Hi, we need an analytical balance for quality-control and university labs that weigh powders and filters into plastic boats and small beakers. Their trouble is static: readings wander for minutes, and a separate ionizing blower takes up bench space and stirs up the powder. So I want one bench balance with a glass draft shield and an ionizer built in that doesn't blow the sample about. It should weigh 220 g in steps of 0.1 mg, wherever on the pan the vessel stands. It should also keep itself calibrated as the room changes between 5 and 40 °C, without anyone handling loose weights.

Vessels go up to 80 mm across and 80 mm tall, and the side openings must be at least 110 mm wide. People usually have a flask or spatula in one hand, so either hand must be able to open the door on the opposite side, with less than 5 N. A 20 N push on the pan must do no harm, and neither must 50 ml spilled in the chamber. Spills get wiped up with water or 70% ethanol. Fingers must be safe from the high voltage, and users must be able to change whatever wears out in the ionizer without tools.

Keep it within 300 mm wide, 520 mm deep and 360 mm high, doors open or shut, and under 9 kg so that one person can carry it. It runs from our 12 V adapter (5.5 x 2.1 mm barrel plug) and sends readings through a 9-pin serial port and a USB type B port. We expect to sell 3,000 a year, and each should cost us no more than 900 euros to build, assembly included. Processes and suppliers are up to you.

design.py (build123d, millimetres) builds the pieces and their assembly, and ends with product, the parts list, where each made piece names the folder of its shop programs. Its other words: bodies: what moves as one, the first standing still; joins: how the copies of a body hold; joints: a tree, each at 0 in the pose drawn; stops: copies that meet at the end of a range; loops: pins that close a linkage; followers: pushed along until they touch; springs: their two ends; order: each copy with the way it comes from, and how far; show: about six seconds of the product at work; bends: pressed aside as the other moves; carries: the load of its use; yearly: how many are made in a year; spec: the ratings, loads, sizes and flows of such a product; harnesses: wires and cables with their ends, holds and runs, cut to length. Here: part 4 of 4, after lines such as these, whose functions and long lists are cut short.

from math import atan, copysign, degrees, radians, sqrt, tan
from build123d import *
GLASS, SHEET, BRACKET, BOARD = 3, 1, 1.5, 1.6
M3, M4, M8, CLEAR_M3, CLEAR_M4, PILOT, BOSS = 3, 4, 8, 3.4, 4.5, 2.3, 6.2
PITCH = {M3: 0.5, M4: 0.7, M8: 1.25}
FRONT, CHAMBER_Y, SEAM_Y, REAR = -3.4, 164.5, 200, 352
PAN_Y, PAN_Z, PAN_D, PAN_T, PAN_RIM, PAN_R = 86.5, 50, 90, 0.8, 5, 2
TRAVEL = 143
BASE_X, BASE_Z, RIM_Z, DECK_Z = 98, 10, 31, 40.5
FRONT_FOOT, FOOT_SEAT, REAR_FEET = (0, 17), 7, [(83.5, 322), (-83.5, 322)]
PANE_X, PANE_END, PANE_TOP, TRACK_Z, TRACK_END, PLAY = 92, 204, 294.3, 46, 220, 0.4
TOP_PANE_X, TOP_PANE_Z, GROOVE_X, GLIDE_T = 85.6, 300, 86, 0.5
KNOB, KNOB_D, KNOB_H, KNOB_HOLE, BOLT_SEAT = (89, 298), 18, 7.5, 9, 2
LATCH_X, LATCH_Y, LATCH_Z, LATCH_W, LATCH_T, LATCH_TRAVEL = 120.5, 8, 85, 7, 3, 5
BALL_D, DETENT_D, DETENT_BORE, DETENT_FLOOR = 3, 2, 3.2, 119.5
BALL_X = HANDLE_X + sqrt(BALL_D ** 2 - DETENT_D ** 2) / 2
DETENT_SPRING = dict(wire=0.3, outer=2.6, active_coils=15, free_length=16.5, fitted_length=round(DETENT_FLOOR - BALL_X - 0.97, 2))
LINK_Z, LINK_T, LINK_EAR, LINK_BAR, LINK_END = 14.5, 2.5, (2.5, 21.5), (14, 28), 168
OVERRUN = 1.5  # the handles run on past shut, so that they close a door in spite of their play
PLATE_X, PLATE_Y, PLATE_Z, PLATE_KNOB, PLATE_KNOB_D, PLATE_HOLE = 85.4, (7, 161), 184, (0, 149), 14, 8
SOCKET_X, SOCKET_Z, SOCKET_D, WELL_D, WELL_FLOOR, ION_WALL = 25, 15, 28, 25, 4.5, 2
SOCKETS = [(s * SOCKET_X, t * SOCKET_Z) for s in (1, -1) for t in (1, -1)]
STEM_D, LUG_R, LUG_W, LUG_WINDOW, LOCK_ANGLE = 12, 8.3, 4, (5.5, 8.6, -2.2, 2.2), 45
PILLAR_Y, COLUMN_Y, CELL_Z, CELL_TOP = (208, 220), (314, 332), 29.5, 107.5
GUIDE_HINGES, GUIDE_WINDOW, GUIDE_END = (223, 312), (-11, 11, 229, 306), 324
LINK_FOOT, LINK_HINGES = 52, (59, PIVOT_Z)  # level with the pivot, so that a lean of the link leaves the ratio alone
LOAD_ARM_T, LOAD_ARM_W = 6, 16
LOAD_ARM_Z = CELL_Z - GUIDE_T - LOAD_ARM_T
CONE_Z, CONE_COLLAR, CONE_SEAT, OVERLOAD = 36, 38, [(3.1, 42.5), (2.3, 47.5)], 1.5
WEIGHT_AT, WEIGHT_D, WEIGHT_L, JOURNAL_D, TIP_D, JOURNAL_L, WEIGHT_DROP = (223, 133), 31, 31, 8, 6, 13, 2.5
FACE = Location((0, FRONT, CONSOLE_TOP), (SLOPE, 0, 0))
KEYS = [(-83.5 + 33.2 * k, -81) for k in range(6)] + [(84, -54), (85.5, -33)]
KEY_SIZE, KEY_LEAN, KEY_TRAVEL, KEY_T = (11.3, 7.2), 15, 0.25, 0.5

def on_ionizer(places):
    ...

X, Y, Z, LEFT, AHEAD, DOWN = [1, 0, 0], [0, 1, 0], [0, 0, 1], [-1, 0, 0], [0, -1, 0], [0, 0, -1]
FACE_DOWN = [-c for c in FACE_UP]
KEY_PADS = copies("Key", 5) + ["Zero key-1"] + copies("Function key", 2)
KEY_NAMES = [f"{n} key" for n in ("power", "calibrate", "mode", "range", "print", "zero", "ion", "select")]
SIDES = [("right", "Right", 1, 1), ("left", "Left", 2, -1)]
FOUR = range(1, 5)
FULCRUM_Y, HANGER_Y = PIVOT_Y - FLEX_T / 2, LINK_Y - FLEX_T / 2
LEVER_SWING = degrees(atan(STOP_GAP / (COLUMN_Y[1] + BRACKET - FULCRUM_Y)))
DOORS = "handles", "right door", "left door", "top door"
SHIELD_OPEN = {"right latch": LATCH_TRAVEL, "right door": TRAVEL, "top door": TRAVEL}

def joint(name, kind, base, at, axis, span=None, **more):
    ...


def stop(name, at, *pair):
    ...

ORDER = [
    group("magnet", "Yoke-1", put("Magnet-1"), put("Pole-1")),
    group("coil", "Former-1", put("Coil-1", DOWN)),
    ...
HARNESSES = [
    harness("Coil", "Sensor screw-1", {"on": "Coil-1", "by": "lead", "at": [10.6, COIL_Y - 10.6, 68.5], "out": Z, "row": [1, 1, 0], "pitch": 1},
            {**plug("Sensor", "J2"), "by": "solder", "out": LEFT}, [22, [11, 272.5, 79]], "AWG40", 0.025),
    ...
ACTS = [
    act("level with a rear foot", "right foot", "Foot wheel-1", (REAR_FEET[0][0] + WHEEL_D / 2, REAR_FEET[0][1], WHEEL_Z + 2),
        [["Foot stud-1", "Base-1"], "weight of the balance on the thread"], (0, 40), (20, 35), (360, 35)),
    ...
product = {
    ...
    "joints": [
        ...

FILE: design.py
        joint("handles", "slide", "frame", (0, LINK_END / 2, LINK_Z), Y, [-OVERRUN, TRAVEL], after={f"{n} latch": LATCH_TRAVEL for n, *_ in SIDES}),
        joint("top door", "slide", "frame", (0, PAN_Y, TOP_PANE_Z), Y, [0, TRAVEL]),
        *[j for n, hand, k, s in SIDES for j in (
            joint(f"{n} door", "slide", "frame", (s * (PANE_X + GLASS / 2), PAN_Y, DECK_Z), Y, [0, TRAVEL], after={f"{n} latch": LATCH_TRAVEL}),
            joint(f"{n} latch", "slide", "handles", (s * LATCH_X, LATCH_Y, LATCH_Z), DOWN, [0, LATCH_TRAVEL],
                  holds_by=[f"Detent ball-{k}", "Cross link-1"]),
            joint(f"{n} ball", "slide", f"{n} latch", (s * BALL_X, LATCH_Y, LATCH_Z), [s, 0, 0], [0, 0.7]),
            # In levelling the foot stays on the bench and tilts the balance; it is lifted only to take a foot out
            joint(f"{n} foot", "screw", "frame", (*REAR_FEET[k - 1], BASE_Z), Z, [-4680, 720], pitch=PITCH[M8], lifted=True, comes_out=True),
            joint(f"{n} knob", "screw", "frame", (s * KNOB[0], -GLASS, KNOB[1]), AHEAD, [0, 4320], pitch=PITCH[M4], comes_out=True))],
        # An electrode's lugs bend the socket's spring arms aside. Its end play and its pulling out after the turn are no joints
        *[joint(f"electrode {k}", "hinge", "frame", (x, CHAMBER_Y + WELL_FLOOR, z), AHEAD, [0, LOCK_ANGLE],
                holds_by=[f"Electrode cage-{k}", "Ionizer panel-1"], after=SHIELD_OPEN) for k, (x, z) in zip(FOUR, on_ionizer(SOCKETS))],
        *[joint(n, "slide", "frame", (FACE * Pos(*p)).position, FACE_DOWN, [0, KEY_TRAVEL], flexes=key) for n, p, key in zip(KEY_NAMES, KEYS, KEY_PADS)],
    ],
    "loops": [
        {"between": ["upper guide", "pillar"], "at": [0, GUIDE_HINGES[0], CELL_TOP], "axis": X},
        {"between": ["link", "pillar"], "at": [0, HANGER_Y, LINK_HINGES[0]], "axis": X},
    ],
    "stops": [
        *[stop("lever", s * LEVER_SWING, "Lever-1", "Stop plate-1") for s in (1, -1)],
        stop("cone", 0, "Spring seat-1", "Load arm-1"), stop("cone", OVERLOAD, "Pan support-1", "Floor plate-1"),
        stop("weight", WEIGHT_DROP, "Weight-1", "Saddle-1"),
        stop("handles", -OVERRUN, "Cross link-1", "Deck-1"), stop("handles", TRAVEL, "Cross link-1", "Deck-1"),
        stop("top door", 0, "Top handle-1", "Front pane-1"), stop("top door", TRAVEL, "Top pane-1", "Rear cap-1"),
        *[s for n, hand, k, _ in SIDES for s in (
            stop(f"{n} door", 0, f"{hand} stile-1", "Front pane-1"), stop(f"{n} door", TRAVEL, f"Side pane-{k}", "Deck-1"),
            stop(f"{n} latch", 0, f"Latch-{k}", f"{hand} handle-1"), stop(f"{n} latch", LATCH_TRAVEL, f"Latch-{k}", f"{hand} handle-1"))],
        *[stop(f"electrode {k}", a, f"Electrode cage-{k}", "Ionizer panel-1") for k in FOUR for a in (0, LOCK_ANGLE)],
    ],
    "followers": [
        {"joint": "lifter", "between": ["Lifter-1", "Cam-1"], "toward": 1},
        {"joint": "weight", "between": ["Weight-1", "Lifter-1"], "toward": 1},
        *[{"joint": f"{n} ball", "between": [f"Detent ball-{k}", "Cross link-1"], "toward": -1} for n, _, k, _ in SIDES],
    ],
    "bends": [["Weight holder-1", "Weight-1"]],
    "springs": [
        {"copy": "Overload spring-1", "from": ["pillar", [0, PAN_Y, LOAD_ARM_Z + LOAD_ARM_T]], "to": ["cone", [0, PAN_Y, CONE_COLLAR]]},
        *[{"copy": f"Detent spring-{k}", "from": [f"{n} latch", [s * DETENT_FLOOR, LATCH_Y, LATCH_Z]],
           "to": [f"{n} ball", [s * (DETENT_FLOOR - DETENT_SPRING["fitted_length"]), LATCH_Y, LATCH_Z]]} for n, _, k, s in SIDES],
    ],
    "harnesses": HARNESSES,
    "order": ORDER,
    "carries": [{"on": ["Pan-1"], "newtons": 2.2}],
    "show": [
        {"move": {"power key": KEY_TRAVEL}, "seconds": 0.2}, {"move": {"power key": 0}, "light": True, "seconds": 0.2},
        {"move": {"right latch": LATCH_TRAVEL}, "seconds": 0.3},
        {"move": {"handles": TRAVEL, "left door": TRAVEL}, "seconds": 0.9}, {"move": {"handles": 0, "left door": 0}, "seconds": 0.7},
        {"move": {"right latch": 0}, "seconds": 0.3},
        {"move": dict.fromkeys(DOORS, TRAVEL), "seconds": 1},
        {"move": {"ion key": KEY_TRAVEL}, "seconds": 0.2}, {"move": {"ion key": 0}, "seconds": 0.2},
        {"move": {"lever": LEVER_SWING}, "seconds": 0.2}, {"move": {"lever": 0}, "seconds": 0.2},
        {"move": dict.fromkeys(DOORS, 0), "seconds": 1},
        {"move": {"calibrate key": KEY_TRAVEL}, "seconds": 0.2}, {"move": {"calibrate key": 0, "cam": 360}, "seconds": 0.8},
    ],
    "spec": {
        "size": [259, 466, 326], "grams": 7400, "volts": 12, "watts": 5,
        "mates": [["Load arm-1", "M4"]],  # takes the hook for weighing below the balance
        "wetted": ["Pan-1", "Draft ring-1", "Floor plate-1", "Separation plate-1"], "meets": ["water", "ethanol"], "range_c": [5, 40],
        "loads": [{"on": "Pan-1", "newtons": 2.2, "way": DOWN}, {"on": "Separation plate-1", "newtons": 2.2, "way": DOWN, "at": [0, 20, PLATE_Z + GLASS]}],
        "work": [{"drive": "cam", "by": "motor", "out": "weight", "travel": WEIGHT_DROP, "newtons": 2, "rated": 30}],
        "acts": ACTS,
    },
}
